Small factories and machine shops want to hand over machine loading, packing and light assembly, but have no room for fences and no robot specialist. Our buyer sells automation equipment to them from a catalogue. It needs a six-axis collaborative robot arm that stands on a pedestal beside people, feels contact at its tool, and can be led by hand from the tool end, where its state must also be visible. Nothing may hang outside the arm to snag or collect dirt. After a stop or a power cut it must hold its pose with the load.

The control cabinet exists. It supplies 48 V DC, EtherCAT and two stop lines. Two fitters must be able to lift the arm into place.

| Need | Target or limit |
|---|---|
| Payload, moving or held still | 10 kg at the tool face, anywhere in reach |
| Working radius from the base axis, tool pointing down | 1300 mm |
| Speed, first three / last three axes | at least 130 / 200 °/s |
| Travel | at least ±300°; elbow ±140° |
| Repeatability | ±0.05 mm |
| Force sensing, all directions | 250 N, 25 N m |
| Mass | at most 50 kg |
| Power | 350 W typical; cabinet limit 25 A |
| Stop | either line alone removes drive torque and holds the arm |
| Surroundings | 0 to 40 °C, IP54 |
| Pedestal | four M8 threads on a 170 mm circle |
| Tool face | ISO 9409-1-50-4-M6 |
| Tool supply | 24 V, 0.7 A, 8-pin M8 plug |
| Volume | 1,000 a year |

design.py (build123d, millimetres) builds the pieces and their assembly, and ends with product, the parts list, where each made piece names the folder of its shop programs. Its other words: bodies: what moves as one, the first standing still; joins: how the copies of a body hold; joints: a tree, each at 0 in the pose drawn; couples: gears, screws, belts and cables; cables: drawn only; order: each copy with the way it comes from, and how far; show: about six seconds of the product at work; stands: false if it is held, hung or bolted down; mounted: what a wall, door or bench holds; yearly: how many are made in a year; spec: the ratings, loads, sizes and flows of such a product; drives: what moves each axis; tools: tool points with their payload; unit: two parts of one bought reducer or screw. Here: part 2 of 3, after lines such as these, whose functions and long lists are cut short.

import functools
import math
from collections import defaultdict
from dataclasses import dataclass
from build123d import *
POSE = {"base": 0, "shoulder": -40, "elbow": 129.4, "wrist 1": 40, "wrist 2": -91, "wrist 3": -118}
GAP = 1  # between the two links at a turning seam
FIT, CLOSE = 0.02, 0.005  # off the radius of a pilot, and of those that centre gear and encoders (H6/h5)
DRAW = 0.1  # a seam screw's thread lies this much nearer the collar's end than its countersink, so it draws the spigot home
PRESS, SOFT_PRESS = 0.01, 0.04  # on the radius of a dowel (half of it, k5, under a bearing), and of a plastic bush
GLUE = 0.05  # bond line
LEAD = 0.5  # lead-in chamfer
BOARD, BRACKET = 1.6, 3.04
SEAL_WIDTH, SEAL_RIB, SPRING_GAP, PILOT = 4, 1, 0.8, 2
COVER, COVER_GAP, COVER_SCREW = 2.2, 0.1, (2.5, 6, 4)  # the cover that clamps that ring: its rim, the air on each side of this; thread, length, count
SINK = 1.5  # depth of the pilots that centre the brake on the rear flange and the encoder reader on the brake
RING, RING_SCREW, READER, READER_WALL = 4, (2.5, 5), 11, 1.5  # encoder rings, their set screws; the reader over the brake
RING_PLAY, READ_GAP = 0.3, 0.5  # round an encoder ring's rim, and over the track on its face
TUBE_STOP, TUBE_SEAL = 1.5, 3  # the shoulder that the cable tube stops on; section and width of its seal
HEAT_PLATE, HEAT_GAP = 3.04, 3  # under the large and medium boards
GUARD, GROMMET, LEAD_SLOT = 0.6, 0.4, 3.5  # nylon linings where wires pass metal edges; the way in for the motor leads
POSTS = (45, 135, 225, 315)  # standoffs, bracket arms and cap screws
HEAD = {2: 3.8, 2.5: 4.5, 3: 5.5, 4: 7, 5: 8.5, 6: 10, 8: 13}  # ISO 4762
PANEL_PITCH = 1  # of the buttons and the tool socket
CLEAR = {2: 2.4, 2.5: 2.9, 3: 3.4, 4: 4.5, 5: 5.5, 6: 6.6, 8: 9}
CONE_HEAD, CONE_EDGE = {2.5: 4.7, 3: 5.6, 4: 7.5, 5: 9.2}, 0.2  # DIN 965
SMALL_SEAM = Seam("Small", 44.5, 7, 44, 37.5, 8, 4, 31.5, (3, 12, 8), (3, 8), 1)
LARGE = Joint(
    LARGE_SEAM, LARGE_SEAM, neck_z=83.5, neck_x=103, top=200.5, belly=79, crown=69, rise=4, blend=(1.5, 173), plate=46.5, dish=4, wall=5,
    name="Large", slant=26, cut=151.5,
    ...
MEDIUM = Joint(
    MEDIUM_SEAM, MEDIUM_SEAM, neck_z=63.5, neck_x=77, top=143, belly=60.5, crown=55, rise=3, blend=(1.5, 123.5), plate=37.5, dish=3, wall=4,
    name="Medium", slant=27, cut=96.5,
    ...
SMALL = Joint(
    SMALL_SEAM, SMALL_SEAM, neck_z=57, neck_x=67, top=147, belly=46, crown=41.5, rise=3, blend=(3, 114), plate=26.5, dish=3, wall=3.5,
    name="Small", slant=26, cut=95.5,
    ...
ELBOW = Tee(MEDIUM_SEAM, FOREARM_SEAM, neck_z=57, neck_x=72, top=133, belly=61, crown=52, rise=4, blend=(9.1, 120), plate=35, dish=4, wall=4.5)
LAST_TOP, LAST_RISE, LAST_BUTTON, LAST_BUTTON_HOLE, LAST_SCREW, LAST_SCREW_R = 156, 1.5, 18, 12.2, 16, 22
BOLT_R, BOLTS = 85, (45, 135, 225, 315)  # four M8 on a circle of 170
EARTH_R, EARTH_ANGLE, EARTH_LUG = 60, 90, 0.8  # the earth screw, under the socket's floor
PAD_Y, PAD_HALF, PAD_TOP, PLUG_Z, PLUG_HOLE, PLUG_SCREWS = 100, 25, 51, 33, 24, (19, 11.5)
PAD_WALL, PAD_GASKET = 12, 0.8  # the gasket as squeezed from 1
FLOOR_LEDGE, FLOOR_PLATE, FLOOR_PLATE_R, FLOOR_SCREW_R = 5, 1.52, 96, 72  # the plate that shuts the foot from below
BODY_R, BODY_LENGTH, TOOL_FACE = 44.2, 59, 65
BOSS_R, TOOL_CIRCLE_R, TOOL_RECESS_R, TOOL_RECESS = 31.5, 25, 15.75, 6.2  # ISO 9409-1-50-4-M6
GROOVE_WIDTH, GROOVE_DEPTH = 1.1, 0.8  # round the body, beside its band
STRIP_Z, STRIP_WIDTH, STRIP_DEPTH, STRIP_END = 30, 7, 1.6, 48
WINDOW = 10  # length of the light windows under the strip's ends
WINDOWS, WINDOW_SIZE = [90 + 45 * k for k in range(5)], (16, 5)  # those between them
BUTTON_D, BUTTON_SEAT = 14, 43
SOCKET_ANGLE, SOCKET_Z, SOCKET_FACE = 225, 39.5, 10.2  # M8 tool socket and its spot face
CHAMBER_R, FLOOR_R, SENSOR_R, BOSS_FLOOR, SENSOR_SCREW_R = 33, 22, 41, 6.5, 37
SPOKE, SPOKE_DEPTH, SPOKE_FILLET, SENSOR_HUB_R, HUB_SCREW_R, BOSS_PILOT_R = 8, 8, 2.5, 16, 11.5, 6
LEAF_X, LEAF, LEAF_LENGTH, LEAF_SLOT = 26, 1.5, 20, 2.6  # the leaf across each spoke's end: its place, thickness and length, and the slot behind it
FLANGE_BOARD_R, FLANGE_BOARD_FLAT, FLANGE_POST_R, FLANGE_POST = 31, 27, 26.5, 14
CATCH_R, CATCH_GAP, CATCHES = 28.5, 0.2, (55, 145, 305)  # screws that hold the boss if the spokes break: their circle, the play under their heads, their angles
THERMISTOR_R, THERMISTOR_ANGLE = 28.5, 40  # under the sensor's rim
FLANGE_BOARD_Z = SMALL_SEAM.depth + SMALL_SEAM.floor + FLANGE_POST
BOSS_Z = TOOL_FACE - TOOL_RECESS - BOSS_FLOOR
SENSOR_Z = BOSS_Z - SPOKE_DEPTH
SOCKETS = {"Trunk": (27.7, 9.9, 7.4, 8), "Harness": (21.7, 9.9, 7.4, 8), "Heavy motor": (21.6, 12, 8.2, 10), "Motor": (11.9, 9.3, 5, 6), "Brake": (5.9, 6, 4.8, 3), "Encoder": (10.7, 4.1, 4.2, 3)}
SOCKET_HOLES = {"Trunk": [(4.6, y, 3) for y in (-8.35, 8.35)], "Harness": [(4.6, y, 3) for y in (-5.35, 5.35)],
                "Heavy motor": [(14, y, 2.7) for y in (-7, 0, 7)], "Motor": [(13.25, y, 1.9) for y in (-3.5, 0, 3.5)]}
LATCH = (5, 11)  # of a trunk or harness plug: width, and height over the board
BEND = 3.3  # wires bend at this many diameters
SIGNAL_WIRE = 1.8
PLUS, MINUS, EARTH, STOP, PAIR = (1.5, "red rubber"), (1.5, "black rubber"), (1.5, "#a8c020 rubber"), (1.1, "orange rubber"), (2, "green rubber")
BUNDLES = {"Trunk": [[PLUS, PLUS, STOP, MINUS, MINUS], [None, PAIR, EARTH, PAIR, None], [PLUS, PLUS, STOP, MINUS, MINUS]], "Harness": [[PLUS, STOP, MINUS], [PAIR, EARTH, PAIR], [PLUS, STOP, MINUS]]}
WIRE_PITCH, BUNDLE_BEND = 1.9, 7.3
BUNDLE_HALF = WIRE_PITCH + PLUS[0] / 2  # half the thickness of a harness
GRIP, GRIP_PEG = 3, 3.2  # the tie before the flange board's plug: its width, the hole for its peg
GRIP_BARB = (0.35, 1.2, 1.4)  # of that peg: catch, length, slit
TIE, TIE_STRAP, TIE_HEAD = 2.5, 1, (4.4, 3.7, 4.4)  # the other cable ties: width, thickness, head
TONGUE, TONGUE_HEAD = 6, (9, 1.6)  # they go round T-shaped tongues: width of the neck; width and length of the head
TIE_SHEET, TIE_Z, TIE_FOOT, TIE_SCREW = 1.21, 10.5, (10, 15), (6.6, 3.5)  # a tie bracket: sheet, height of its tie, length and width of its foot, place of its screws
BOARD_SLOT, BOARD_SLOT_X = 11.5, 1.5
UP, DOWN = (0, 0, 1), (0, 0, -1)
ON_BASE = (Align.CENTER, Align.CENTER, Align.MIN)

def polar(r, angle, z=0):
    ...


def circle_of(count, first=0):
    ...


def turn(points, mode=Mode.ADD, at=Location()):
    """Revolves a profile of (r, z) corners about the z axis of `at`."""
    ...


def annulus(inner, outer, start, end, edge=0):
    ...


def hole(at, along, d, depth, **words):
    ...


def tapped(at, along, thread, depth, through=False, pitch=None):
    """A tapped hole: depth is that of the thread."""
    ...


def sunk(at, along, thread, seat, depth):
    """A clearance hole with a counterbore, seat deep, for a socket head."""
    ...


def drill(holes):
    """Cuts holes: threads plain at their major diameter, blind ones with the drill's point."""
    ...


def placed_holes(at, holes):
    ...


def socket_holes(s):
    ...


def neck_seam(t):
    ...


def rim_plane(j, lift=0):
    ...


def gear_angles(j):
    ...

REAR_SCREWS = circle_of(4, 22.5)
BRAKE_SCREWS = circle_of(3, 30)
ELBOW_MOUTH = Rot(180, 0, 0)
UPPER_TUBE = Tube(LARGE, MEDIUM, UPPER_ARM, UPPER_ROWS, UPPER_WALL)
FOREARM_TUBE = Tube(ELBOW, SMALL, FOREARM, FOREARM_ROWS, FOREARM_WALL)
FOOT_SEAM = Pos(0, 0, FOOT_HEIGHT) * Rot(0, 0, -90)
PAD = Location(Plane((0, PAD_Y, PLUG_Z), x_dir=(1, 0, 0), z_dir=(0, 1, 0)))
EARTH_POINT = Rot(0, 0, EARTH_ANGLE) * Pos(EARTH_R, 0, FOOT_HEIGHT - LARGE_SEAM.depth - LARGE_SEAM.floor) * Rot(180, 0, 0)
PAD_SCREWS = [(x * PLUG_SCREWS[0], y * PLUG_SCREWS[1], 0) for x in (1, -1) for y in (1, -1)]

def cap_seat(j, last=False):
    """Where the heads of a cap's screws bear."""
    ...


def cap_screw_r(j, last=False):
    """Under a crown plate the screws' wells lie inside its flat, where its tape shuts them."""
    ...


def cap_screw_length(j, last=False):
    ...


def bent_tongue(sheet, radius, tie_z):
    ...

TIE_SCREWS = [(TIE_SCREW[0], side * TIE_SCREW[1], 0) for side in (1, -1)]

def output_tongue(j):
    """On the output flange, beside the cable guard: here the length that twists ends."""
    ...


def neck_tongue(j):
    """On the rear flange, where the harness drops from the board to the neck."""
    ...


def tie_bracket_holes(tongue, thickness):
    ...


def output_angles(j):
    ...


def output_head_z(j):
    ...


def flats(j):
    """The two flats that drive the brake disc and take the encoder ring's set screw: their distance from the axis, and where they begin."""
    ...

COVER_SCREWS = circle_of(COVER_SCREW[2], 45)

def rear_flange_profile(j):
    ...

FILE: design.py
def rear_flange_holes(j):
    at = lambda r, a: polar(r, a, j.flange_end)
    holes = [hole(at(j.rear_screw[2], a), DOWN, CLEAR[j.rear_screw[0]], j.flange[1] + 1) for a in REAR_SCREWS]
    holes += [tapped(at(j.post_r, a), DOWN, 3, j.flange[1], through=True) for a in POSTS]
    holes += [tapped(polar(j.brake_screw[2], a, j.brake_start), DOWN, j.brake_screw[0], j.flange[1] + PILOT - SINK, through=True) for a in BRAKE_SCREWS]
    return holes + tie_bracket_holes(neck_tongue(j), j.flange[1]) + [hole(at(j.lead[0], 90), DOWN, j.lead[1], j.flange[1] + PILOT + 1)]


def make_rear_flange(j):
    """The motor leads slip into their hole from the rim, so their plug stays on."""
    with BuildPart() as flange:
        turn(rear_flange_profile(j))
        drill(rear_flange_holes(j))
        with Locations((0, j.lead[0], j.sleeve_end - PILOT)):
            Box(LEAD_SLOT, j.flange[2], j.flange[1] + PILOT, align=(Align.CENTER, Align.MIN, Align.MIN), mode=Mode.SUBTRACT)
    return flange.part


# ================================================================ board and bracket
def socket_places(j):
    """Each socket on a drive board: its kind, its mouth (which faces +x), and the radius at which its wires bend."""
    tube, neck, motor = j.plugs
    outward = lambda kind, angle, y, bend, r=j.drop_r: (kind, Rot(0, 0, angle) * Pos(r - bend - SOCKETS[kind][3], y), bend)
    return {"tube": (tube, Pos(-j.plug_x - SOCKETS[tube][3], 0), BUNDLE_BEND), "neck": outward(neck, 0, 0, BUNDLE_BEND, j.neck_drop), "motor": outward(motor, 90, 0, BEND * j.lead[2], j.phase_r),
            "brake": outward("Brake", 270, 7.5, BEND * SIGNAL_WIRE), "encoder": outward("Encoder", 270, -5, BEND * SIGNAL_WIRE)}


def arch(j):
    """From the plug at the board's middle the harness rises and arches over into the tube: the angle of its rise, and the height from which it hangs straight."""
    rise = math.asin((j.plug_x - BUNDLE_BEND) / (2 * BUNDLE_BEND))
    return rise, j.board_z + BOARD + SOCKETS[j.plugs[0]][2] / 2 + BUNDLE_BEND * (1 - 2 * math.cos(rise))


def board_outline(j):
    r, flat, _ = j.board
    with BuildSketch(mode=Mode.PRIVATE) as outline:
        Circle(r)
        with Locations((flat - r - 1, 0)):
            Rectangle(2 * r + 2, 2 * flat, mode=Mode.INTERSECT)
        with PolarLocations(j.post_r, 4, POSTS[0]):
            Circle(1.6, mode=Mode.SUBTRACT)
    return outline.sketch


def make_drive_board(j):
    with BuildPart() as board:
        with BuildSketch():
            add(board_outline(j))
            with Locations((BOARD_SLOT_X, 0)):
                RectangleRounded(BOARD_SLOT, j.board[2], 2, mode=Mode.SUBTRACT)
            for kind, mouth, _ in socket_places(j).values():
                for behind, beside, d in SOCKET_HOLES.get(kind, ()):
                    with Locations(mouth * Pos(-behind, beside)):
                        Circle(d / 2, mode=Mode.SUBTRACT)
        extrude(amount=BOARD)
    return board.part


def make_heat_plate(j):
    """Takes the bridge's heat through the gap pad, and leads it down the four standoffs to the rear flange and the housing."""
    with BuildPart() as plate:
        with BuildSketch():
            add(board_outline(j))
            Circle(j.reader[0] + 1, mode=Mode.SUBTRACT)
        extrude(amount=HEAT_PLATE)
    return plate.part


def gap_pad(j):
    """Width of the pad under the bridge, and where it begins and ends along y."""
    return 40, j.reader[0] + 1.5, j.board[1] - 4


def make_gap_pad(j):
    width, start, end = gap_pad(j)
    with BuildPart() as pad:
        with BuildSketch(Plane.XY.offset(HEAT_PLATE)):
            with Locations((0, (start + end) / 2)):
                RectangleRounded(width, end - start, 2)
        extrude(amount=HEAT_GAP)
    return pad.part


BRACKET_TIP, BRACKET_BORE, BRACKET_RING, BRACKET_MOUTH, BRACKET_BEND = 3.8, 12, 4.5, 15, 4
BRACKET_ROOT = BUNDLE_HALF + BRACKET + BRACKET_BEND  # where its tongue begins to bend
BRACKET_TONGUE = Pos(BUNDLE_HALF, 0, BRACKET) * Rot(180, 0, 0)


def bracket_tie_z(j):
    """The tie lies at the foot of the arch, in the board's slot: the wires have room to fan out to their contacts, and the plug to be drawn."""
    return round(j.bracket_z + BRACKET - arch(j)[1] - 0.5, 1)


def bracket_sketch(j):
    """A four-armed star with a ring round the wires, open over their arch and the latch of their plug."""
    ring = BRACKET_BORE + BRACKET_RING
    with BuildSketch(mode=Mode.PRIVATE) as star:
        Circle(ring)
        with PolarLocations(0, 4, POSTS[0]):
            Polygon((0, -0.2 * j.post_r), (j.post_r, -BRACKET_TIP), (j.post_r, BRACKET_TIP), (0, 0.2 * j.post_r), align=None)
        with PolarLocations(j.post_r, 4, POSTS[0]):
            Circle(BRACKET_TIP)
        fillet([v for v in star.vertices() if abs(Vector(v).length - ring) < 0.01 and min(abs(v.X), abs(v.Y)) > 0.1], 2)
        Circle(BRACKET_BORE, mode=Mode.SUBTRACT)
        Rectangle(ring + 1, BRACKET_MOUTH, align=(Align.MAX, Align.CENTER), mode=Mode.SUBTRACT)
        with Locations((BRACKET_ROOT, 0)):
            Rectangle(BRACKET_BORE - BRACKET_ROOT + 1, TONGUE, align=(Align.MIN, Align.CENTER))
        with PolarLocations(j.post_r, 4, POSTS[0]):
            Circle(CLEAR[3] / 2, mode=Mode.SUBTRACT)
    return star.sketch


def bracket_holes(j):
    """The small bracket takes either cap."""
    radii = (j.cap_screw_r, LAST_SCREW_R) if j is SMALL else (j.cap_screw_r,)
    return [tapped(polar(r, a, BRACKET), DOWN, 3, BRACKET, through=True) for r in radii for a in POSTS]


def make_bracket(j):
    with BuildPart() as bracket:
        extrude(bracket_sketch(j), BRACKET)
        add(BRACKET_TONGUE * bent_tongue(BRACKET, BRACKET_BEND, bracket_tie_z(j)))
        drill(bracket_holes(j))
    return bracket.part


# ================================================================ tool flange
BODY_SEAM, BODY_GROOVE = Rot(180, 0, 0), (SMALL_SEAM.band, SMALL_SEAM.band + GROOVE_WIDTH)
SENSOR_SCREWS, HUB_SCREWS, HUB_PINS, FLANGE_POSTS = circle_of(8, 22.5), circle_of(6), circle_of(3, 30), (74, 201, 286)
RIM_SEAT, HUB_PIN_IN = 5, 4  # depth of the rim screws' seats, and of the dowels in the boss
HUB_SLOT, BOSS_PLAY = (1.5, 4.03), 0.2  # run and width of the three radial slots in which these alone locate the boss; its spigot only leads it in
# The harness comes out of wrist 3, makes three quarters of a turn under the board, passes its tie and ends in a plug that lies on its side
LOOP_R, LOOP_Y, FLANGE_RUN = 9, 10, 12
FLANGE_MOUTH = Pos(LOOP_R - FLANGE_RUN - SOCKETS["Harness"][3], LOOP_Y) * Rot(180, 0, 0)
FLANGE_GRIP = FLANGE_MOUTH * Pos(SOCKETS["Harness"][3] + FLANGE_RUN - GRIP / 2 - 0.5, 0)


def body_profile():
    s = SMALL_SEAM
    return [(s.bore, 0, LEAD), (s.seat, 0), (s.seat, s.band), (BODY_R, s.band), (BODY_R, BODY_LENGTH, 0.8), (SENSOR_R, BODY_LENGTH, 0.3), (SENSOR_R, SENSOR_Z), (CHAMBER_R, SENSOR_Z, 0.3),
            (CHAMBER_R, s.depth + s.floor), (FLOOR_R, s.depth + s.floor), (FLOOR_R, s.depth), (s.bore, s.depth)]


def body_holes():
    radial = lambda angle, z, r=BODY_R: (polar(r, angle, z), polar(-1, angle))
    holes = placed_holes(BODY_SEAM, socket_holes(SMALL_SEAM))
    holes += [tapped(polar(SENSOR_SCREW_R, a, SENSOR_Z), DOWN, 3, 7.5) for a in SENSOR_SCREWS]
    holes += [tapped(polar(FLANGE_POST_R, a, FLANGE_BOARD_Z - FLANGE_POST), DOWN, 3, SMALL_SEAM.floor, through=True) for a in FLANGE_POSTS]
    holes += [tapped(*radial(0, STRIP_Z), 12, BODY_R - CHAMBER_R + 1, through=True, pitch=PANEL_PITCH), hole(*radial(0, STRIP_Z), BUTTON_D + 0.5, BODY_R - BUTTON_SEAT, angle=180)]
    return holes + [tapped(*radial(SOCKET_ANGLE, SOCKET_Z), 8, BODY_R - CHAMBER_R, through=True, pitch=PANEL_PITCH), hole(*radial(SOCKET_ANGLE, SOCKET_Z), SOCKET_FACE, BODY_R - BUTTON_SEAT, angle=180)]


def strip_end(side):
    """Looks in at one end of the light strip; x runs along the strip, away from the button."""
    return Plane(polar(BODY_R + 1, side * STRIP_END, STRIP_Z), x_dir=polar(side, side * STRIP_END + 90), z_dir=polar(-1, side * STRIP_END))


def window_plane(angle):
    return Plane(polar(BODY_R + 1, angle, STRIP_Z), x_dir=polar(1, angle + 90), z_dir=polar(-1, angle))


def strip_arc(inner, outer, width, mode):
    with BuildSketch(Plane.XZ.rotated((0, 0, STRIP_END)), mode=Mode.PRIVATE) as section:
        with Locations(((inner + outer) / 2, STRIP_Z)):
            Rectangle(outer - inner, width)
    revolve(section.sketch, Axis.Z, 360 - 2 * STRIP_END, mode=mode)


def make_flange_body():
    with BuildPart() as body:
        turn(body_profile())
        turn(annulus(BODY_R - GROOVE_DEPTH, BODY_R + 1, *BODY_GROOVE), Mode.SUBTRACT)
        strip_arc(BODY_R - STRIP_DEPTH, BODY_R + 1, STRIP_WIDTH, Mode.SUBTRACT)
        for side in (1, -1):
            with BuildSketch(strip_end(side)):
                SlotCenterPoint((WINDOW / 2, 0), (0, 0), STRIP_WIDTH)
            extrude(amount=BODY_R - CHAMBER_R + 5, mode=Mode.SUBTRACT)
        for a in WINDOWS:
            with BuildSketch(window_plane(a)):
                SlotOverall(*WINDOW_SIZE)
            extrude(amount=BODY_R - CHAMBER_R + 4, mode=Mode.SUBTRACT)
        drill(body_holes())
    return body.part


def make_light_strip():
    width, inner, draft = STRIP_WIDTH - 0.1, BODY_R - STRIP_DEPTH, 0.05
    section = [(inner, STRIP_Z), (inner + draft, STRIP_Z - 4), (BODY_R - draft, STRIP_Z - 4), (BODY_R, STRIP_Z), (BODY_R - draft, STRIP_Z + 4), (inner + draft, STRIP_Z + 4)]
    with BuildPart() as strip:
        strip_arc(inner - 0.5, BODY_R + 0.5, width, Mode.ADD)
        for side in (1, -1):
            with BuildSketch(strip_end(side)):
                Circle(width / 2)
            extrude(amount=5)
        turn(section, Mode.INTERSECT)
    return strip.part


def sensor_profile():
    return [(BOSS_PILOT_R, SENSOR_Z, 0.3), (SENSOR_R - FIT, SENSOR_Z, LEAD), (SENSOR_R - FIT, BODY_LENGTH, 0.3), (BOSS_R + 0.4, BODY_LENGTH, LEAD), (BOSS_R + 0.4, BOSS_Z), (BOSS_PILOT_R, BOSS_Z, 0.3)]


def sensor_windows():
    with BuildSketch(mode=Mode.PRIVATE) as windows:
        Rectangle(2 * LEAF_X, 2 * LEAF_X)
        chamfer(windows.vertices(), LEAF_X - LEAF_LENGTH / 2)
        Circle(SENSOR_HUB_R, mode=Mode.SUBTRACT)
        Rectangle(2 * SENSOR_R, SPOKE, mode=Mode.SUBTRACT)
        Rectangle(SPOKE, 2 * SENSOR_R, mode=Mode.SUBTRACT)
        fillet(windows.vertices(), SPOKE_FILLET)
    return windows.sketch


def sensor_slots():
    """Middle, turn, run and width of the slots behind the leaves, and of those for the hub's dowels."""
    return [(polar(LEAF_X + LEAF + LEAF_SLOT / 2, a), a + 90, LEAF_LENGTH, LEAF_SLOT) for a in circle_of(4)], [(polar(HUB_SCREW_R, a), a, *HUB_SLOT) for a in HUB_PINS]


def sensor_holes():
    holes = [h for a in SENSOR_SCREWS for h in sunk(polar(SENSOR_SCREW_R, a, BODY_LENGTH), DOWN, 3, RIM_SEAT, BODY_LENGTH - SENSOR_Z + 1)]
    holes += [hole(polar(CATCH_R, a, SENSOR_Z), UP, CLEAR[3], SPOKE_DEPTH + 1) for a in CATCHES]
    return holes + [hole(polar(HUB_SCREW_R, a, SENSOR_Z), UP, CLEAR[4], SPOKE_DEPTH + 1) for a in HUB_SCREWS]


def make_sensor_body():
    """Each spoke ends in a leaf that gives along it, so a side force is borne by bending the two spokes that lie across it."""
    with BuildPart() as sensor:
        turn(sensor_profile())
        with BuildSketch():
            add(sensor_windows())
            for middle, angle, run, width in sum(sensor_slots(), []):
                with Locations(middle):
                    SlotCenterToCenter(run, width, rotation=angle)
        extrude(amount=BODY_LENGTH, mode=Mode.SUBTRACT)
        drill(sensor_holes())
    return sensor.part


BOSS_RELIEF = 1  # over the spokes and their gauges
BOSS_RING_Z, BOSS_GROOVE_R = BOSS_Z + BOSS_RELIEF + 2.2, 30.75


def boss_profile():
    spigot, back = BOSS_PILOT_R - BOSS_PLAY, BOSS_Z + BOSS_RELIEF
    return [(0, BOSS_Z - 4), (spigot, BOSS_Z - 4, LEAD), (spigot, BOSS_Z), (SENSOR_HUB_R, BOSS_Z), (SENSOR_HUB_R, back), (BOSS_R, back, 0.3),
            (BOSS_R, BOSS_RING_Z - 1), (BOSS_GROOVE_R, BOSS_RING_Z - 1), (BOSS_GROOVE_R, BOSS_RING_Z + 1), (BOSS_R, BOSS_RING_Z + 1),
            (BOSS_R, TOOL_FACE, LEAD), (TOOL_RECESS_R, TOOL_FACE, LEAD), (TOOL_RECESS_R, TOOL_FACE - TOOL_RECESS), (0, TOOL_FACE - TOOL_RECESS)]


def boss_holes():
    holes = [tapped(polar(TOOL_CIRCLE_R, a, TOOL_FACE), DOWN, 6, 7) for a in circle_of(4, 45)]  # blind, so that nothing passes the O-ring
    holes += [hole(polar(TOOL_CIRCLE_R, 0, TOOL_FACE), DOWN, 5.8, 7, ream=6)]
    holes += [hole(polar(HUB_SCREW_R, a, BOSS_Z), UP, 3.8, HUB_PIN_IN + 0.8, ream=4 - 2 * PRESS) for a in HUB_PINS]
    holes += [tapped(polar(CATCH_R, a, BOSS_Z + BOSS_RELIEF), UP, 3, 7.5) for a in CATCHES]
    return holes + [tapped(polar(HUB_SCREW_R, a, BOSS_Z), UP, 4, TOOL_FACE - TOOL_RECESS - BOSS_Z, through=True) for a in HUB_SCREWS]


def make_tool_boss():
    with BuildPart() as boss:
        turn(boss_profile())
        drill(boss_holes())
    return boss.part


def make_flange_board():
    with BuildPart() as board:
        with BuildSketch():
            Circle(FLANGE_BOARD_R)
            with Locations((FLANGE_BOARD_FLAT, 0)):
                Rectangle(FLANGE_BOARD_R, 2 * FLANGE_BOARD_R, align=(Align.MIN, Align.CENTER), mode=Mode.SUBTRACT)
            with Locations(*[polar(FLANGE_POST_R, a) for a in FLANGE_POSTS]):
                Circle(1.6, mode=Mode.SUBTRACT)
            with Locations(FLANGE_GRIP.position):
                Circle(GRIP_PEG / 2, mode=Mode.SUBTRACT)
            for behind, beside, d in SOCKET_HOLES["Harness"]:
                with Locations(FLANGE_MOUTH.position + Vector(-behind, beside)):
                    Circle(d / 2, mode=Mode.SUBTRACT)
        extrude(amount=BOARD)
    return board.part


# ================================================================ bought parts
def turned(points, holes=()):
    with BuildPart() as part:
        turn(points)
        drill(holes)
    return part.part


def make_screw(d, length, button=False):
    """ISO 4762, or with a button head ISO 7380."""
    high, key = (0.55 * d, 2) if button else (d, {2: 1.5, 2.5: 2, 3: 2.5, 4: 3, 5: 4, 6: 5, 8: 6}[d])
    head = [(0.95 * d, 0), (0.95 * d, 0.25), (0.8 * d, 0.9), (0.42 * d, high)] if button else [(HEAD[d] / 2, 0), (HEAD[d] / 2, high, 0.08 * d)]
    with BuildPart() as screw:
        turn([(0, -length), (d / 2, -length, 0.1 * d), (d / 2, 0), *head, (0, high)])
        with BuildSketch(Plane.XY.offset(high)):
            RegularPolygon(key / 2, 6, major_radius=False)
        extrude(amount=-0.55 * high, mode=Mode.SUBTRACT)
    return screw.part


def make_countersunk_screw(d, length):
    """DIN 965, from the top of its head."""
    # The six-lobed socket is drawn as a hexagon
    r = CONE_HEAD[d] / 2
    with BuildPart() as screw:
        turn([(0, -length), (d / 2, -length, 0.1 * d), (d / 2, d / 2 - r - CONE_EDGE), (r, -CONE_EDGE), (r, 0), (0, 0)])
        with BuildSketch():
            RegularPolygon(0.4 * d, 6, major_radius=False)
        extrude(amount=-0.35 * d, mode=Mode.SUBTRACT)
    return screw.part


def make_set_screw(d, length):
    """ISO 4026, from its top face."""
    with BuildPart() as screw:
        turn([(0, -length), (d / 2, -length, 0.12 * d), (d / 2, 0), (0, 0)])
        with BuildSketch():
            RegularPolygon(d / 4, 6, major_radius=False)
        extrude(amount=-2, mode=Mode.SUBTRACT)
    return screw.part


def make_dowel(d, length):
    return turned([(0, 0), (d / 2, 0, 0.1 * d), (d / 2, length, 0.1 * d), (0, length)])


def standoff_threads(length, stud):
    return [{"male": True, "d": 3, "pitch": 0.5, "from": [0, 0, 0], "to": [0, 0, -stud]}, {"male": False, "d": 3, "pitch": 0.5, "from": [0, 0, length], "to": [0, 0, length - min(length - 2, 7)]}]


def make_standoff(length, stud):
    with BuildPart() as standoff:
        with BuildSketch():
            RegularPolygon(2.75, 6, major_radius=False)
        extrude(amount=length)
        turn([(0, -stud), (1.5, -stud, 0.3), (1.5, 0), (0, 0)])
        drill([hole((0, 0, length), DOWN, 3, min(length - 2, 7), angle=180)])
    return standoff.part


def make_o_ring(bore_r, cord):
    with BuildPart() as ring:
        Torus(bore_r + cord / 2, cord / 2)
    return ring.part


def make_ball_ring(bearing, outer):
    """One ring of a ball bearing."""
    # Balls, cage and shields are drawn solid with the outer ring
    _, bore, outside, width = bearing
    r, middle = bore + 0.32 * (outside - bore) + 0.05 * outer, width / 2
    race = [(r, width), (r, middle + 1), (r - 0.6, middle + 0.4), (r - 0.6, middle - 0.4), (r, middle - 1), (r, 0)]
    return turned([*race, (outside if outer else bore, 0, 0.3), (outside if outer else bore, width, 0.3)])


def cup_angles(j):
    return circle_of(j.cup_screw[2])


def rollers(j):
    """Middle and half width of the crossed rollers, which lie behind the seal."""
    return (j.seal_end + j.cup_start) / 2, (j.cup_start - j.seal_end) / 2 - 0.5


def cross_threads(j):
    """Blind threads of the inner ring, for the flexspline from behind and the output flange from the front: diameter, mouth, way, depth."""
    cup = [(j.cup_screw[0], polar(j.cup_screw[3], a, j.cup_start), DOWN, j.cup_screw[1] - j.cup[2] + 1.5) for a in cup_angles(j)]
    return cup + [(j.output_screw[0], polar(j.output_screw[3], a, j.output_face), UP, output_head_z(j) + j.output_screw[1] - j.output_face + 1.5) for a in output_angles(j)]


def make_cross_inner(j):
    """Its spigot centres the flexspline, and its hardened rim carries the lip of the output seal."""
    r, start, end, (middle, vee), spigot = j.cross[0], j.output_face, j.cup_start, rollers(j), j.cup[3] - CLOSE
    holes = [hole(at, along, d, depth, angle=180) for d, at, along, depth in cross_threads(j)]
    holes += [hole((j.output_screw[3], 0, start), UP, j.mouth.dowel[0] + 0.03, j.mouth.dowel[1] / 2 + 1, angle=180)]
    return turned([(j.tube[0] + 1, start, 0.3), (r, start, LEAD), (r, middle - vee), (r + vee, middle), (r, middle + vee), (r, end), (spigot, end), (spigot, end + 3, LEAD), (j.tube[0] + 1, end + 3)], holes)


def make_cross_outer(j):
    r, start, end, (middle, vee), (groove, width) = j.cross[0] + 0.3, 0.5, j.gear_end - j.spline, rollers(j), j.groove
    rim, pocket, bore = j.gear_r - FIT, j.cross[0] + SEAL_WIDTH, j.gear_screw[3] - j.gear_screw[0]
    holes = [h for a in gear_angles(j) for h in sunk(polar(j.gear_screw[3], a, start), UP, j.gear_screw[0], j.gear_head_z - start, end - start)]
    return turned([(pocket, start, 0.3), (rim, start, 0.3), (rim, j.groove_z - width / 2), (groove, j.groove_z - width / 2), (groove, j.groove_z + width / 2), (rim, j.groove_z + width / 2), (rim, end, 0.3),
                   (bore, end), (bore, j.cup_start + 2), (r, j.cup_start), (r, middle + vee), (r + vee, middle), (r, middle - vee), (r, j.seal_end), (pocket, j.seal_end)], holes)

def make_circular_spline(j):
    start = j.gear_end - j.spline
    holes = [hole(polar(j.gear_screw[3], a, start), UP, CLEAR[j.gear_screw[0]], j.spline) for a in gear_angles(j)]
    return turned(annulus(j.cup[0] + 0.1, j.gear_r - CLOSE, start, j.gear_end, 0.3), holes)


def make_flexspline(j):
    """Its screws hold it by friction alone, at more than the brake's torque: 820, 340 and 135 N m in the three sizes."""
    (r, boss, thick, bore), start = j.cup, j.cup_start
    holes = [hole(polar(j.cup_screw[3], a, start), UP, CLEAR[j.cup_screw[0]], thick, angle=180) for a in cup_angles(j)]
    teeth = j.gear_end - j.spline  # they are drawn as a plain band, and the cam round
    return turned([(bore, start, 0.3), (boss, start), (boss, start + 1), (r - 0.3, start + 1, 1), (r - 0.3, teeth), (r, teeth), (r, j.cup_end), (r - 0.9, j.cup_end),
                   (r - 0.9, start + 1.6, 0.7), (boss, start + 1.6), (boss, start + thick), (bore, start + thick)], holes)


def make_wave_generator(j):
    """The cam with its flexible ball bearing."""
    cam, r, start, end = j.wave[0], j.cup[0] - 1, j.wave_start, j.cup_end
    holes = [hole(polar(j.wave_screw[3], a, start), UP, CLEAR[j.wave_screw[0]], j.wave[2], angle=180) for a in circle_of(j.wave_screw[2])]
    return turned([(j.shaft[0], start), (cam + 1, start), (cam + 1, start + 1), (r - 1.2, start + 1), (r - 1.2, start), (r, start, 0.3), (r, end, 0.3), (r - 1.2, end), (r - 1.2, end - 1),
                   (cam + 1, end - 1), (cam + 1, end), (j.shaft[1], end, 0.3), (j.shaft[1], j.shaft_start), (j.shaft[0], j.shaft_start)], holes)


def make_stator(j):
    outer, bore, _, front, rear = j.stator
    r, a, b = outer - GLUE, j.stack_start, j.stack_end
    return turned([(bore, a), (bore + 2.3, a), (bore + 2.3, a - front, 1), (outer - 2.3, a - front, 1), (outer - 2.3, a), (r, a), (r, b, 0.3),
                   (outer - 2.3, b), (outer - 2.3, b + rear, 1), (bore + 2.3, b + rear, 1), (bore + 2.3, b), (bore, b)])


def make_rotor(j):
    bore, r, nose = j.rotor_seat + GLUE, j.stator[1] - 0.6, j.front[1] + 1.5
    back = j.stack_end - j.overhang
    recess = [(j.rear_hub + 1, j.stack_end), (j.rear_hub + 1, back)] if j.overhang else []
    return turned([(j.front[1] + 0.1, j.front_end), (nose, j.front_end), (nose, j.stack_start), (r, j.stack_start, 0.3), (r, j.stack_end, 0.3), *recess, (bore, back), (bore, j.front_end + 0.9)])


def lip_seal(shaft, bore, gear_side, back):
    """A radial shaft seal, with its open side toward the grease."""
    z = lambda share: gear_side + share * (back - gear_side)
    r = lambda share: shaft + share * (bore - shaft)
    return turned([(bore + 0.1, z(0)), (bore + 0.1, z(1), 0.3), (r(0.15), z(1)), (shaft - 0.1, z(0.35)), (r(0.17), z(0.12)), (r(0.35), z(0.12)), (r(0.35), z(0.7)), (r(0.73), z(0.7)), (r(0.73), z(0))])


def make_lip_seal(j):
    return lip_seal(j.shaft[2], j.seal_r, j.gear_end, j.gear_end + SEAL_WIDTH)


def make_tube_seal(j):
    """Turns with the shaft, and shuts the gap between its bore and the cable tube."""
    return lip_seal(j.tube[0], j.tube[0] + TUBE_SEAL, j.shaft_start + 0.2, j.shaft_start + TUBE_SEAL + 0.2)


def make_output_seal(j):
    return lip_seal(j.cross[0], j.cross[0] + SEAL_WIDTH, j.seal_end, j.seal_end - j.cross[3])


def make_wave_spring(j):
    # Drawn as a flat ring at its fitted height
    return turned(annulus(j.rear[2] - 2.4, j.rear[2] - 0.2, j.rear_end, j.rear_end + SPRING_GAP))


def make_cable_guard(j):
    """Lines each end of the cable way; its collar lies below z = 0."""
    r = j.tube_bore + SOFT_PRESS
    return turned([(r - GUARD, -GUARD, 0.3), (j.tube[0] - 0.1, -GUARD), (j.tube[0] - 0.1, 0), (r, 0), (r, TUBE_STOP - 0.1, 0.2), (r - GUARD, TUBE_STOP - 0.1)])


def bundle_width(kind):
    return (len(BUNDLES[kind][0]) - 1) * WIRE_PITCH + PAIR[0]


def make_tie(kind, sheet):
    """A cable tie round a harness and a tongue; it is cut, and a new one fitted, for service."""
    half, front = bundle_width(kind) / 2 + 0.2, -2 * BUNDLE_HALF - 0.2
    with BuildSketch() as held:
        Polygon((sheet, -TONGUE / 2), (sheet, TONGUE / 2), (0, half), (front, half), (front, -half), (0, -half), align=None)
    with BuildPart() as tie:
        with BuildSketch():
            offset(held.sketch, TIE_STRAP)
            add(held.sketch, mode=Mode.SUBTRACT)
        extrude(amount=TIE / 2, both=True)
        with Locations((front / 2, -half - TIE_STRAP / 2)):
            Box(*TIE_HEAD, align=(Align.CENTER, Align.MAX, Align.CENTER))
    return tie.part


def make_cable_grip(kind):
    """A tie on a push mount in the board: it holds the harness, so that the joint's twist and pull don't reach the plug."""
    middle, peg, (catch, barb, slit) = SOCKETS[kind][2] / 2, GRIP_PEG / 2 - 0.1, GRIP_BARB
    width, height = bundle_width(kind), 2 * BUNDLE_HALF
    with BuildPart() as grip:
        with BuildSketch(Plane.YZ):
            with Locations((0, middle)):
                RectangleRounded(width + 2, 2 * middle, 1)
                RectangleRounded(width, height, 0.7, mode=Mode.SUBTRACT)
        extrude(amount=GRIP / 2, both=True)
        turn([(0, -BOARD - barb), (peg - catch, -BOARD - barb), (GRIP_PEG / 2 + catch, -BOARD), (peg, -BOARD), (peg, 0.5), (0, 0.5)])
        Box(slit, 2 * GRIP_PEG, BOARD + barb, align=(Align.CENTER, Align.CENTER, Align.MAX), mode=Mode.SUBTRACT)
    return grip.part


def make_spacer():
    return turned(annulus(1.6, 3, 0, HEAT_GAP, 0.2))


def make_earth_lug():
    """A ring terminal for M4, with its crimp barrel."""
    with BuildPart() as lug:
        with BuildSketch():
            Circle(4)
            Rectangle(14, 3.6, align=(Align.MAX, Align.CENTER))
            Circle(2.15, mode=Mode.SUBTRACT)
        extrude(amount=EARTH_LUG)
        with Locations((-11.5, 0, 0)):
            Box(5, 3.6, 3.6, align=ON_BASE)
    return lug.part


def make_grommet(j):
    """Lines the hole for the motor leads; its collar is shut in over the winding."""
    # It is slit along one side, to go round the leads; the slit isn't drawn
    r, length = j.lead[1] / 2 + SOFT_PRESS, j.flange[1] + PILOT - SINK
    return turned([(r - GROMMET, -0.6, 0.3), (r + 0.8, -0.6), (r + 0.8, 0), (r, 0), (r, length, 0.2), (r - GROMMET, length)])


def reader_screws(j):
    return [polar(j.reader[1], a, j.brake_end - SINK) for a in (0, 180)]


def make_brake(j):
    """Coil body, springs, armature and cover plate; a flat lets the motor leads pass."""
    r, start, bore, disc = j.brake[0], j.brake_start, j.tail_r + 3, j.brake[2] + 0.5
    holes = [h for a in BRAKE_SCREWS for h in sunk(polar(j.brake_screw[2], a, j.brake_end), DOWN, j.brake_screw[0], j.brake_end - j.brake_head_z, j.brake[1])]
    with BuildPart() as brake:
        turn([(bore, start), (r, start, 0.3), (r, j.brake_end, LEAD), (j.reader[0] + FIT, j.brake_end, 0.3), (j.reader[0] + FIT, j.brake_end - SINK), (bore, j.brake_end - SINK),
              (bore, start + 5.1), (disc, start + 5.1), (disc, start + 1.9), (bore, start + 1.9)])
        split(bisect_by=Plane.XZ.offset(j.lead[2] / 2 + 1 - j.lead[0]))
        drill(holes + [hole(p, DOWN, 2, 6, angle=180) for p in reader_screws(j)])
    return brake.part


def make_brake_disc(j):
    start, hub = j.brake_start, j.tail_r + 2.5
    with BuildPart() as disc:
        turn([(0, start + 1), (hub, start + 1), (hub, start + 2), (j.brake[2], start + 2), (j.brake[2], start + 5), (hub, start + 5), (hub, start + 9), (0, start + 9)])
        with BuildSketch(Plane.XY.offset(start)):
            Circle(j.tail_r + FIT)
            Rectangle(2 * hub, 2 * (flats(j)[0] + FIT), mode=Mode.INTERSECT)
        extrude(amount=10, mode=Mode.SUBTRACT)
    return disc.part


def ring_bores(j):
    return j.tail_r, j.tube[0] + CLOSE


def make_encoder_ring(j, output):
    """A hub with its magnet track on the face toward the cap. It slides onto a ground seat and is held by a set screw in its rim, so it comes off for service."""
    bore, r, z = ring_bores(j)[output], j.ring_rooms[output] - RING_PLAY, j.ring_starts[output]
    return turned(annulus(bore, r, z, z + RING, 0.2), [hole((0, r, z + RING / 2), (0, -1, 0), RING_SCREW[0], r - bore + 1, angle=180)])


def make_reader(j):
    """The read heads' housing: its step reads the motor's track, and its lid the output's, which lies inside that. It is centred in the brake, and holds the cable tube's tail bearing."""
    r, seat, top, pocket = j.reader[0], j.brake_end - SINK, j.brake_end + READER, j.tail[2] - PRESS / 2
    (room, upper_room), step = j.ring_rooms, j.ring_starts[1]
    holes = [h for p in reader_screws(j) for h in sunk(p + Vector(0, 0, top - seat), DOWN, 2, READER_WALL, top - seat)]
    return turned([(room, seat), (r, seat, 0.3), (r, top, 0.3), (pocket + 1.5, top), (pocket + 1.5, j.tube_end), (pocket, j.tube_end, 0.3), (pocket, j.tail_start), (pocket - 1, j.tail_start),
                   (pocket - 1, top - READER_WALL), (upper_room, top - READER_WALL), (upper_room, step), (room, step)], holes)


def plug_nose(kind, mode):
    """The keyed nose of a plug, and the mouth that takes it."""
    width, depth, height, _ = SOCKETS[kind]
    with BuildSketch(Plane.YZ, mode=Mode.PRIVATE) as nose:
        half = width / 2 - 0.8
        Polygon((-half, 0.8), (half, 0.8), (half, height - 1.8), (half - 1, height - 0.8), (-half, height - 0.8), align=None)
    extrude(nose.sketch, 0.7 * depth, dir=(-1, 0, 0), mode=mode)


def make_socket(kind):
    width, depth, height, _ = SOCKETS[kind]
    with BuildPart() as socket:
        Box(depth, width, height, align=(Align.MAX, Align.CENTER, Align.MIN))
        plug_nose(kind, Mode.SUBTRACT)
    return socket.part


def make_plug(kind):
    width, _, height, length = SOCKETS[kind]
    with BuildPart() as plug:
        with Locations((0, 0, 0.4)):
            Box(length, width - 0.8, height - 0.8, align=(Align.MIN, Align.CENTER, Align.MIN))
        plug_nose(kind, Mode.ADD)
        if kind in BUNDLES:
            with BuildSketch(Plane.XZ):
                Polygon((1, height - 0.4), (3, height - 0.4), (3, LATCH[1] - 2), (length, LATCH[1] - 1.2), (length, LATCH[1]), (-5, LATCH[1] - 1.2), (-5, height + 0.1), (-3.5, height + 0.1),
                        (-3.5, height + 1.4), (1, height + 1.4), align=None)
            extrude(amount=LATCH[0] / 2, both=True)
    return plug.part


CONNECTOR_LENGTH, CONNECTOR_WIDTH, CONNECTOR_FLANGE = 31, 30, (2 * PAD_HALF - 3, 2 * PLUG_SCREWS[1] + 9, 3)
LEVER_SHEET, LEVER_LEAN, LEVER_LENGTH, LEVER_HOOK, LEVER_PIN, LEVER_GRIP = 0.8, 38, 38, 16, 3, (22, 22, 22)
LEVER = Pos(0, -8, 25) * Rot(90 + LEVER_LEAN, 0, 0)  # its pivot; z runs up the lever


def make_base_connector():
    """Bulkhead housing with its flange, its round insert and the pins of its locking lever."""
    with BuildPart() as connector:
        with BuildSketch():
            RectangleRounded(*CONNECTOR_FLANGE)
        extrude(amount=3)
        with BuildSketch():
            RectangleRounded(CONNECTOR_WIDTH, CONNECTOR_WIDTH - 1, 4)
        extrude(amount=CONNECTOR_LENGTH - 3)
        turn([(0, -12), (PLUG_HOLE / 2 - 0.2, -12, LEAD), (PLUG_HOLE / 2 - 0.2, 0), (13, 0), (13, CONNECTOR_LENGTH, LEAD), (0, CONNECTOR_LENGTH)])
        with BuildSketch(Plane(LEVER * Plane.YZ.location)):
            Circle(LEVER_PIN / 2)
        extrude(amount=CONNECTOR_WIDTH / 2 + 1.2, both=True)
        turn(annulus(7.5, 11, CONNECTOR_LENGTH - 10, CONNECTOR_LENGTH), Mode.SUBTRACT)
        drill([hole(Vector(p) + Vector(0, 0, 3), DOWN, CLEAR[3], 3, angle=180) for p in PAD_SCREWS])
    return connector.part


@functools.cache
def make_connector_lever():
    """A steel stirrup, thrown open toward the foot."""
    half = CONNECTOR_WIDTH / 2 + LEVER_SHEET
    with BuildPart() as lever:
        with BuildSketch(Plane.YZ):
            SlotCenterToCenter(2 * LEVER_HOOK, 7, rotation=90)
            Circle(LEVER_PIN / 2, mode=Mode.SUBTRACT)
        extrude(amount=half, both=True)
        Box(CONNECTOR_WIDTH, 10, 3 * LEVER_HOOK, mode=Mode.SUBTRACT)
        with BuildSketch(Plane.XZ.offset(3.5)):
            Polygon((-half, LEVER_HOOK - 4), (half, LEVER_HOOK - 4), (half, LEVER_HOOK), (9, LEVER_LENGTH), (-9, LEVER_LENGTH), (-half, LEVER_HOOK), align=None)
        extrude(amount=-LEVER_SHEET)
    return LEVER * lever.part


def make_lever_grip():
    with BuildPart() as grip:
        with Locations((LEVER * Pos(0, 0, LEVER_LENGTH)).position + Vector(0, -6, 0)):
            Box(*LEVER_GRIP)
        fillet(grip.edges(), 3)
        add(make_connector_lever(), mode=Mode.SUBTRACT)
    return grip.part


def make_connector_gasket():
    with BuildPart() as gasket:
        with BuildSketch():
            RectangleRounded(*CONNECTOR_FLANGE)
            Circle(PLUG_HOLE / 2, mode=Mode.SUBTRACT)
            with Locations(*PAD_SCREWS):
                Circle(CLEAR[3] / 2, mode=Mode.SUBTRACT)
        extrude(amount=1)
    return gasket.part


def make_screw_plug():
    return turned([(0, -4), (3.5, -4, 0.6), (3.5, 0, 0.3), (0, 0)])


def make_drag_button():
    r = BUTTON_D / 2
    return turned([(0, -15), (6, -15, LEAD), (6, 0), (r, 0), (r, 2), (r - 1.2, 3), (4.4, 3), (4.4, 2), (4, 2), (4, 3.4), (2.5, 4), (0, 4.2)])


def make_tool_socket():
    return turned([(0, -13), (4, -13, LEAD), (4, 0), (5, 0), (5, 2, 0.3), (4, 2), (4, 6, 0.3), (3, 6), (3, 1), (0, 1)])


def make_cap_button():
    r = LAST_BUTTON / 2
    return turned([(0, -13), (6, -13, LEAD), (6, 0), (r, 0), (r, 1), (0.8 * r, 3.2), (0.45 * r, 4.6), (0, 5)])


def make_button_nut():
    with BuildPart() as nut:
        with BuildSketch():
            RegularPolygon(7.5, 6, major_radius=False)
            Circle(6, mode=Mode.SUBTRACT)
        extrude(amount=2.5)
    return nut.part


def make_gauge():
    with BuildPart() as gauge:
        Box(3, 2.5, 0.3, align=ON_BASE)
    return gauge.part


def make_thermistor():
    with BuildPart() as thermistor:
        Box(3.5, 5, 0.5, align=ON_BASE)
    return thermistor.part


# ================================================================ the arm: frames
def frames():
    at, out, spin = {}, {}, lambda name: Rot(0, 0, POSE[name])
    behind = lambda name, seam: Location(out[name] * Pos(0, 0, -GAP) * seam.inverse())
    out["base"] = FOOT_SEAM * Pos(0, 0, GAP)
    at["base"] = out["base"] * spin("base")
    out["shoulder"] = at["base"] * neck_seam(LARGE) * Pos(0, 0, GAP)
    at["shoulder"] = out["shoulder"] * Rot(0, 0, 180) * spin("shoulder")
    at["upper arm"] = at["shoulder"] * neck_seam(LARGE)
    at["elbow"] = at["upper arm"] * UPPER_TUBE.far_seam * neck_seam(MEDIUM).inverse()
    out["elbow"] = at["elbow"] * Rot(0, 0, 180) * spin("elbow")
    at["counterpart"] = behind("elbow", ELBOW_MOUTH)
    at["forearm"] = at["counterpart"] * neck_seam(ELBOW)
    at["wrist 1"] = at["forearm"] * FOREARM_TUBE.far_seam * neck_seam(SMALL).inverse()
    out["wrist 1"] = at["wrist 1"] * Rot(0, 0, 180) * spin("wrist 1")
    at["wrist 2"] = behind("wrist 1", neck_seam(SMALL))
    out["wrist 2"] = at["wrist 2"] * spin("wrist 2")
    at["wrist 3"] = behind("wrist 2", neck_seam(SMALL))
    out["wrist 3"] = at["wrist 3"] * Rot(0, 0, 180) * spin("wrist 3")
    at["flange"] = behind("wrist 3", BODY_SEAM)
    return at, out


AT, OUT = frames()
# Each joint: its size, the link that holds its housing, and the link on its output.
JOINTS = {"base": (LARGE, "turret", "foot"), "shoulder": (LARGE, "upper arm", "turret"), "elbow": (MEDIUM, "upper arm", "forearm"),
          "wrist 1": (SMALL, "forearm", "wrist 1 link"), "wrist 2": (SMALL, "wrist 1 link", "wrist 2 link"), "wrist 3": (SMALL, "wrist 2 link", "flange")}

# ================================================================ the arm: copies, joins and steps of assembly
PLACES, BODIES, JOINS, SCREW_SIZES, MODULES = defaultdict(list), defaultdict(list, foot=[]), [], {}, {}


def fit(piece, body, *places):
    """Gives a piece its places on a body, and returns the names of these copies."""
    first = len(PLACES[piece]) + 1
    PLACES[piece] += places
    names = [f"{piece}-{first + k}" for k in range(len(places))]
    BODIES[body] += names
    return names


def screws(d, length, body, places, button=False):
    name = f"{'Button screw' if button else 'Screw'} M{d}x{length}"
    SCREW_SIZES[name] = (d, length, button)
    return fit(name, body, *places)


def join(first, second, how):
    JOINS.extend([name, second[0], how] for name in first)


def way(at, direction):
    return [round(v, 5) for v in (at * Pos(direction)).position - at.position]


def point(at, *where):
    return [round(v, 3) for v in (at * Pos(*where)).position]


def put(names, at, direction, travel):
    return {"put": names, "from": way(at, direction), "travel": travel}


def group(name, *steps):
    return {"group": name, "steps": list(steps)}


def ring_of(at, r, angles, z, flip=False):
    return [at * Pos(polar(r, a, z)) * Rot(180 * flip, 0, 0) for a in angles]


def fit_dowel(s, body, seam, spigot):
    dowel = fit(f"Dowel {s.dowel[0]}x{s.dowel[1]}", body, seam * Pos(s.dowel_r, 0, s.dowel_in - s.depth - s.dowel[1]))
    join(dowel, spigot, "press")
    return put(dowel, seam, DOWN, 15)


def seal_seam(s, body, seam, side):
    return put(fit(f"{s.name} seam seal", body, seam * Pos(0, 0, 0.41 * s.cord - s.depth)), seam, side, 25)


def close_seam(s, body, seam):
    """The radial screws of a seam, and the band that is stretched over them."""
    places = [seam * Rot(0, 0, a) * Pos(s.head_r, 0, s.screw_z + DRAW) * Rot(0, 90, 0) for a in s.angles]
    steps = [put([name], place, UP, 25) for name, place in zip(fit("Seam screw M{}x{}".format(*s.screw), body, *places), places)]
    return steps + [{"put": fit(f"{s.name} band", body, seam), "in_place": "opened"}]


def fit_connector(kind, body, mouth, board):
    socket, plug = fit(f"{kind} socket", body, mouth), fit(f"{kind} plug", body, mouth)
    join(socket, board, "solder")
    join(plug, socket, "press")  # the catches that their latches hook over aren't drawn
    return put(socket, mouth, UP, 10), {"put": plug, "path": [way(mouth, (0.7 * SOCKETS[kind][1] + 0.2, 0, 0)), way(mouth, (0, 0, 15))]}


def fit_tie(piece, body, place, tongue):
    tie = fit(piece, body, place)
    join(tie, tongue, "tie")
    return {"put": tie, "in_place": "tied"}


def fit_tie_bracket(kind, body, at):
    """Steps for the bracket and its screws, and the step for its tie."""
    bracket, fixing = fit("Tie bracket", body, at), screws(3, 5, body, [at * Pos(p) * Pos(0, 0, TIE_SHEET) for p in TIE_SCREWS], button=True)
    return [put(bracket, at, UP, 60), put(fixing, at, UP, 60)], fit_tie(f"{kind} tie", body, at * Pos(0, 0, TIE_Z), bracket)


def build_joint(name):
    """One joint module. Returns its steps of assembly, the copies that its drive and gear are known by, and the step that waits for the harness at its neck."""
    j, link, other = JOINTS[name]
    at, out, motor = AT[name], OUT[name], f"{name} rotor"
    piece = lambda kind, body, place=at: fit(f"{j.name} {kind}", body, place)
    front, back = (lambda names, travel: put(names, at, DOWN, travel)), (lambda names, travel: put(names, at, UP, travel))
    flats_up = at * Rot(0, 0, 90)  # the rings' set screws face the low side of the rim
    bearing = lambda kind, z, inside: [fit(f"Bearing {kind[0]} {ring}", body, at * Pos(0, 0, z))[0] for ring, body in (("inner", inside), ("outer", link))]

    housing, stator = piece("housing", link), piece("stator", link)
    shaft, rotor, front_flange, seal = piece("shaft", motor, flats_up), piece("rotor", motor), piece("front flange", link), piece("lip seal", link)
    cover = piece("bearing cover", link)  # its screws take 0.25 N m, and it is laid in sealant, which isn't drawn
    cover_screws = fit("Cover screw M{}x{}".format(*COVER_SCREW), link, *ring_of(at, j.cover_screw_r, COVER_SCREWS, j.cover_start, True))
    front_rings, rear_rings, tail_rings = bearing(j.front, j.front_start, motor), bearing(j.rear, j.rear_start, motor), bearing(j.tail, j.tail_start, other)
    wave, tube_seal = piece("wave generator", motor), piece("tube seal", motor)
    wave_screws = screws(*j.wave_screw[:2], motor, ring_of(at, j.wave_screw[3], circle_of(j.wave_screw[2]), j.wave_start, True))
    # Both faces of the circular spline, and the output flange's face on the inner ring, are laid in anaerobic flange sealant, which shuts the grease in and isn't drawn
    spline, flexspline = piece("circular spline", link), piece("flexspline", other, out)
    cross = piece("output bearing outer", link) + piece("output bearing inner", other, out)
    output_seal, o_ring = piece("output seal", link), piece("O-ring", link, at * Pos(0, 0, j.groove_z))
    cup_screws = screws(*j.cup_screw[:2], other, ring_of(out, j.cup_screw[3], cup_angles(j), j.cup_start + j.cup[2]))
    gear_screws = screws(*j.gear_screw[:2], link, ring_of(at, j.gear_screw[3], gear_angles(j), j.gear_head_z, True))
    flange, tube = piece("output flange", other, out), piece("cable tube", other, out)
    guard, tail_guard = piece("cable guard", other, out * Pos(0, 0, j.output_end)), piece("cable guard", other, out * Pos(0, 0, j.tube_end) * Rot(180, 0, 0))
    pin = fit("Dowel {}x{}".format(*j.mouth.dowel), other, out * Pos(j.output_screw[3], 0, j.output_face - j.mouth.dowel[1] / 2))
    output_screws = screws(*j.output_screw[:2], other, ring_of(out, j.output_screw[3], output_angles(j), output_head_z(j), True))
    spring, rear_flange = piece("wave spring", link), piece("rear flange", link)
    grommet = piece("grommet", link, at * Pos(0, j.lead[0], j.sleeve_end - PILOT))
    rear_screws = screws(*j.rear_screw[:2], link, ring_of(at, j.rear_screw[2], REAR_SCREWS, j.flange_end))
    brake = piece("brake", link) + piece("brake disc", motor, flats_up)
    brake_screws = screws(*j.brake_screw[:2], link, ring_of(at, j.brake_screw[2], BRAKE_SCREWS, j.brake_head_z))
    rings, reader = [], piece("encoder reader", link)
    for kind, body, seat, z in zip(("motor", "output"), (motor, other), (flats(j)[0], j.tube[0]), j.ring_starts):
        place = flats_up * Pos(0, seat + RING_SCREW[1], z + RING / 2) * Rot(-90, 0, 0)
        rings += [back(piece(f"{kind} encoder ring", body, flats_up), 60), put(fit("Set screw M{}x{}".format(*RING_SCREW), body, place), place, UP, 20)]
    reader_fixing = screws(2, 16, link, [at * Pos(p) * Pos(0, 0, SINK + READER - READER_WALL) for p in reader_screws(j)])
    standoffs, cooling = fit(f"Standoff M3x{j.spacers[0]}", link, *ring_of(at, j.post_r, POSTS, j.flange_end)), []
    if j.cooled:
        plate, pad = (piece(kind, link, at * Pos(0, 0, j.heat_z)) for kind in ("heat plate", "gap pad"))
        join(pad, plate, "glue")  # self-adhesive
        cooling = [back(plate, 50), back(pad, 50), back(fit("Spacer", link, *ring_of(at, j.post_r, POSTS, j.heat_z + HEAT_PLATE)), 50)]
    board, on_board = piece("drive board", link, at * Pos(0, 0, j.board_z)), at * Pos(0, 0, j.board_z + BOARD)
    connectors = [fit_connector(kind, link, on_board * mouth, board) for kind, mouth, _ in socket_places(j).values()]
    posts = fit(f"Standoff M3x{j.spacers[1]}", link, *ring_of(at, j.post_r, POSTS, j.board_z + BOARD))
    bracket = piece("bracket", link, at * Pos(0, 0, j.bracket_z))
    bracket_screws = screws(3, 8, link, ring_of(at, j.post_r, POSTS, j.bracket_z + BRACKET), button=True)
    ties = [fit_tie(f"{j.plugs[0]} arch tie", link, at * Pos(0, 0, j.bracket_z) * BRACKET_TONGUE * Pos(0, 0, bracket_tie_z(j)), bracket)]
    neck_bracket, neck_tie = fit_tie_bracket(j.plugs[1], link, at * neck_tongue(j))
    if name != "wrist 3":  # whose harness is held on the flange board
        output_bracket, output_tie = fit_tie_bracket(j.plugs[0], other, out * output_tongue(j))
        ties += [*output_bracket, output_tie]

    for held, holder, how in ((stator, housing, "glue"), (rotor, shaft, "glue"), (seal, cover, "press"), (front_rings[1:], front_flange, "press"), (front_rings[:1] + rear_rings[:1] + tube_seal, shaft, "press"),
                              (output_seal, cross[:1], "press"), (tube + pin + guard, flange, "press"), (tail_guard, tube, "press"),
                              (tail_rings[1:], reader, "press"), (grommet, rear_flange, "press")):
        join(held, holder, how)

    steps = [
        group(f"{name} cover", {"put": cover}, front(seal, 10)),
        group(f"{name} front flange", {"put": front_flange}, front(front_rings, 20), front([f"@{name} cover"], 15), front(cover_screws, 15)),
        group(f"{name} rotor", {"put": shaft}, back([f"@{name} front flange"], j.shaft_end), back(rotor, j.shaft_end), back(rear_rings, 60), front(tube_seal, 15),
              front(wave, 20), front(wave_screws, 25)),
        group(f"{name} gear", {"put": cross}, front(output_seal, 15), back(o_ring, 30), back(flexspline, 40), back(cup_screws, 55)),
        group(f"{name} output", {"put": flange}, back(tube, 30), front(guard, 10), back(pin, 15), fit_dowel(j.mouth, other, out * Pos(0, 0, -GAP), flange)),
        group(f"{name} rear flange", {"put": rear_flange}, front(grommet, 20)),
        group(f"{name} reader", {"put": reader}, back(tail_rings, 10)),
        group(f"{name} board", {"put": board}, *[step for pair in connectors for step in pair]),
        group(f"{name} joint", {"put": housing}, front(stator, j.winding_end + 5), front([f"@{name} rotor"], j.shaft_end + 5), front(spline, j.gear_end + 5), front([f"@{name} gear"], j.gear_end + 5),
              front(gear_screws, 80), front([f"@{name} output"], j.tube_end + 10), front(output_screws, 30),
              back(spring, 80), back([f"@{name} rear flange"], 90), back(rear_screws, 90), *neck_bracket, back(brake, 80), back(brake_screws, 80), *rings, back([f"@{name} reader"], 60),
              back(reader_fixing, 60), back(tail_guard, 40), back(standoffs, 80), *cooling, back([f"@{name} board"], 40), back(posts, 40), back(bracket, 30), back(bracket_screws, 30), *ties),
    ]
    return steps, {"housing": housing[0], "motor": stator + rotor, "gear": wave + flexspline, "neck tie": neck_tie}


def close_joint(name):
    """Gasket, cap, its screws and the plate over them."""
    j, link, _ = JOINTS[name]
    at, last = AT[name], name == "wrist 3"
    gasket, cap = fit(f"{j.name} cap gasket", link, at * rim_plane(j).location), fit("Last cap" if last else f"{j.name} cap", link, at)
    fixing = screws(3, cap_screw_length(j, last), link, ring_of(at, cap_screw_r(j, last), POSTS, cap_seat(j, last)), button=True)
    join(gasket, [MODULES[name]["housing"]], "glue")  # self-adhesive on that side
    if last:
        lens = fit("Lamp lens", link, at)
        join(lens, cap, "glue")
        button, nut = fit("Cap button", link, at * Pos(0, 0, LAST_TOP)), fit("Button nut", link, at * Pos(0, 0, LAST_TOP - j.cap_wall - 2.5))
        plugs = fit("Screw plug", link, *ring_of(at, LAST_SCREW_R, POSTS, LAST_TOP - 1))
        join(plugs, cap, "press")
        return [group("last cap", {"put": cap}, put(lens, at, DOWN, 70), put(button, at, UP, 20), put(nut, at, DOWN, 70)), put(gasket, at, UP, 90), put(["@last cap"], at, UP, 90), put(fixing, at, UP, 30), put(plugs, at, UP, 10)]
    plate = fit(f"{j.name} crown plate", link, at)
    join(plate, cap, "glue")  # a ring of peelable tape, which seals the screw holes and lets go for service
    return [put(gasket, at, UP, 90), put(cap, at, UP, 90), put(fixing, at, UP, 30), put(plate, at, UP, 10)]


def build_tube(piece, t, link, at):
    tube = fit(piece, link, at)
    return group(piece, {"put": tube}, fit_dowel(t.first.collar, link, at, tube), fit_dowel(t.last.collar, link, at * t.far_seam, tube))


# Four gauges round a spoke, clear of the fillets at its root, make two full bridges: underside against top, and flank against flank
GAUGE_R = SENSOR_HUB_R + 5
GAUGES = [Pos(GAUGE_R, 0, SENSOR_Z + SPOKE_DEPTH / 2) * Rot(a, 0, 0) * Pos(0, 0, (SPOKE if a % 180 else SPOKE_DEPTH) / 2) for a in circle_of(4)]


def build_flange():
    at, link = AT["flange"], "flange"
    body, sensor, boss, strip = (fit(piece, link, at) for piece in ("Flange body", "Sensor body", "Tool boss", "Light strip"))
    radial = lambda angle, z: at * Rot(0, 0, angle) * Pos(BUTTON_SEAT, 0, z) * Rot(0, 90, 0)
    button, socket = fit("Drag button", link, radial(0, STRIP_Z)), fit("Tool socket", link, radial(SOCKET_ANGLE, SOCKET_Z))
    standoffs = fit(f"Standoff M3x{FLANGE_POST}", link, *ring_of(at, FLANGE_POST_R, FLANGE_POSTS, FLANGE_BOARD_Z - FLANGE_POST))
    board = fit("Flange board", link, at * Pos(0, 0, FLANGE_BOARD_Z))
    board_screws = screws(3, 5, link, ring_of(at, FLANGE_POST_R, FLANGE_POSTS, FLANGE_BOARD_Z + BOARD), button=True)
    under = at * Pos(0, 0, FLANGE_BOARD_Z)
    connector, grip = fit_connector("Harness", link, under * FLANGE_MOUTH, board), fit("Harness grip", link, under * FLANGE_GRIP)
    gauges = fit("Strain gauge", link, *[at * Rot(0, 0, a) * place for place in GAUGES for a in circle_of(4)])
    thermistor = fit("Thermistor", link, at * Rot(0, 0, THERMISTOR_ANGLE) * Pos(THERMISTOR_R, 0, SENSOR_Z) * Rot(180, 0, 0))
    o_ring = fit("Boss O-ring", link, at * Pos(0, 0, BOSS_RING_Z))
    hub_screws = screws(4, 14, link, ring_of(at, HUB_SCREW_R, HUB_SCREWS, SENSOR_Z, True))
    catches = screws(3, 16, link, ring_of(at, CATCH_R, CATCHES, SENSOR_Z - CATCH_GAP, True))  # they clamp nothing; locking compound holds them in the boss
    pins = fit("Dowel 4x10", link, *ring_of(at, HUB_SCREW_R, HUB_PINS, BOSS_Z + HUB_PIN_IN, True))
    # The sensor's rim is laid in flange sealant, which isn't drawn
    rim_screws = screws(3, 16, link, ring_of(at, SENSOR_SCREW_R, SENSOR_SCREWS, BODY_LENGTH - RIM_SEAT))
    for held, holder, how in ((grip, board, "snap"), (gauges + thermistor, sensor, "glue"), (strip, body, "glue"), (pins, boss, "press"), (catches, boss, "glue")):
        join(held, holder, how)
    return [
        group("boss", {"put": boss}, put(o_ring, at, DOWN, 15), put(pins, at, DOWN, 10)),
        group("sensor", {"put": sensor}, put(gauges[:4], at, UP, 10), put(gauges[4:] + thermistor, at, DOWN, 10), put(["@boss"], at, UP, 20), put(hub_screws, at, DOWN, 20), put(catches, at, DOWN, 25)),
        group("flange board", {"put": board}, *connector, put(grip, at, DOWN, 10)),
        group("flange", {"put": body}, {"put": strip, "in_place": "opened"}, put(standoffs, at, UP, 55), put(["@flange board"], at, UP, 65), put(board_screws, at, UP, 50),
              put(button, radial(0, STRIP_Z), UP, 25), put(socket, radial(SOCKET_ANGLE, SOCKET_Z), UP, 25), put(["@sensor"], at, UP, 25), put(rim_screws, at, UP, 25)),
    ]


def build_foot():
    at, flange, under = Location(), PAD * Pos(0, 0, PAD_GASKET), FLOOR_LEDGE - FLOOR_PLATE
    foot, gasket, connector = fit("Foot", "foot", at), fit("Connector gasket", "foot", PAD), fit("Base connector", "foot", flange)
    lever, grip = fit("Connector lever", "foot", flange), fit("Lever grip", "foot", flange)
    join(grip, lever, "press")
    connector_screws = screws(3, 8, "foot", [flange * Pos(p) * Pos(0, 0, 3) for p in PAD_SCREWS])
    plate = fit("Floor plate", "foot", Pos(0, 0, under))  # laid in sealant, which isn't drawn
    plate_screws = screws(3, 8, "foot", ring_of(at, FLOOR_SCREW_R, BOLTS, under, True), button=True)
    lug, earth_screw = fit("Earth lug", "foot", EARTH_POINT), screws(4, 6, "foot", [EARTH_POINT * Pos(0, 0, EARTH_LUG)])
    return [group("foot", {"put": foot}, put(gasket, PAD, UP, 10), put(connector + lever + grip, PAD, UP, 20), put(connector_screws, PAD, UP, 30), put(lug, at, DOWN, 80), put(earth_screw, at, DOWN, 85),
                  put(plate, at, DOWN, 10), put(plate_screws, at, DOWN, 15))]
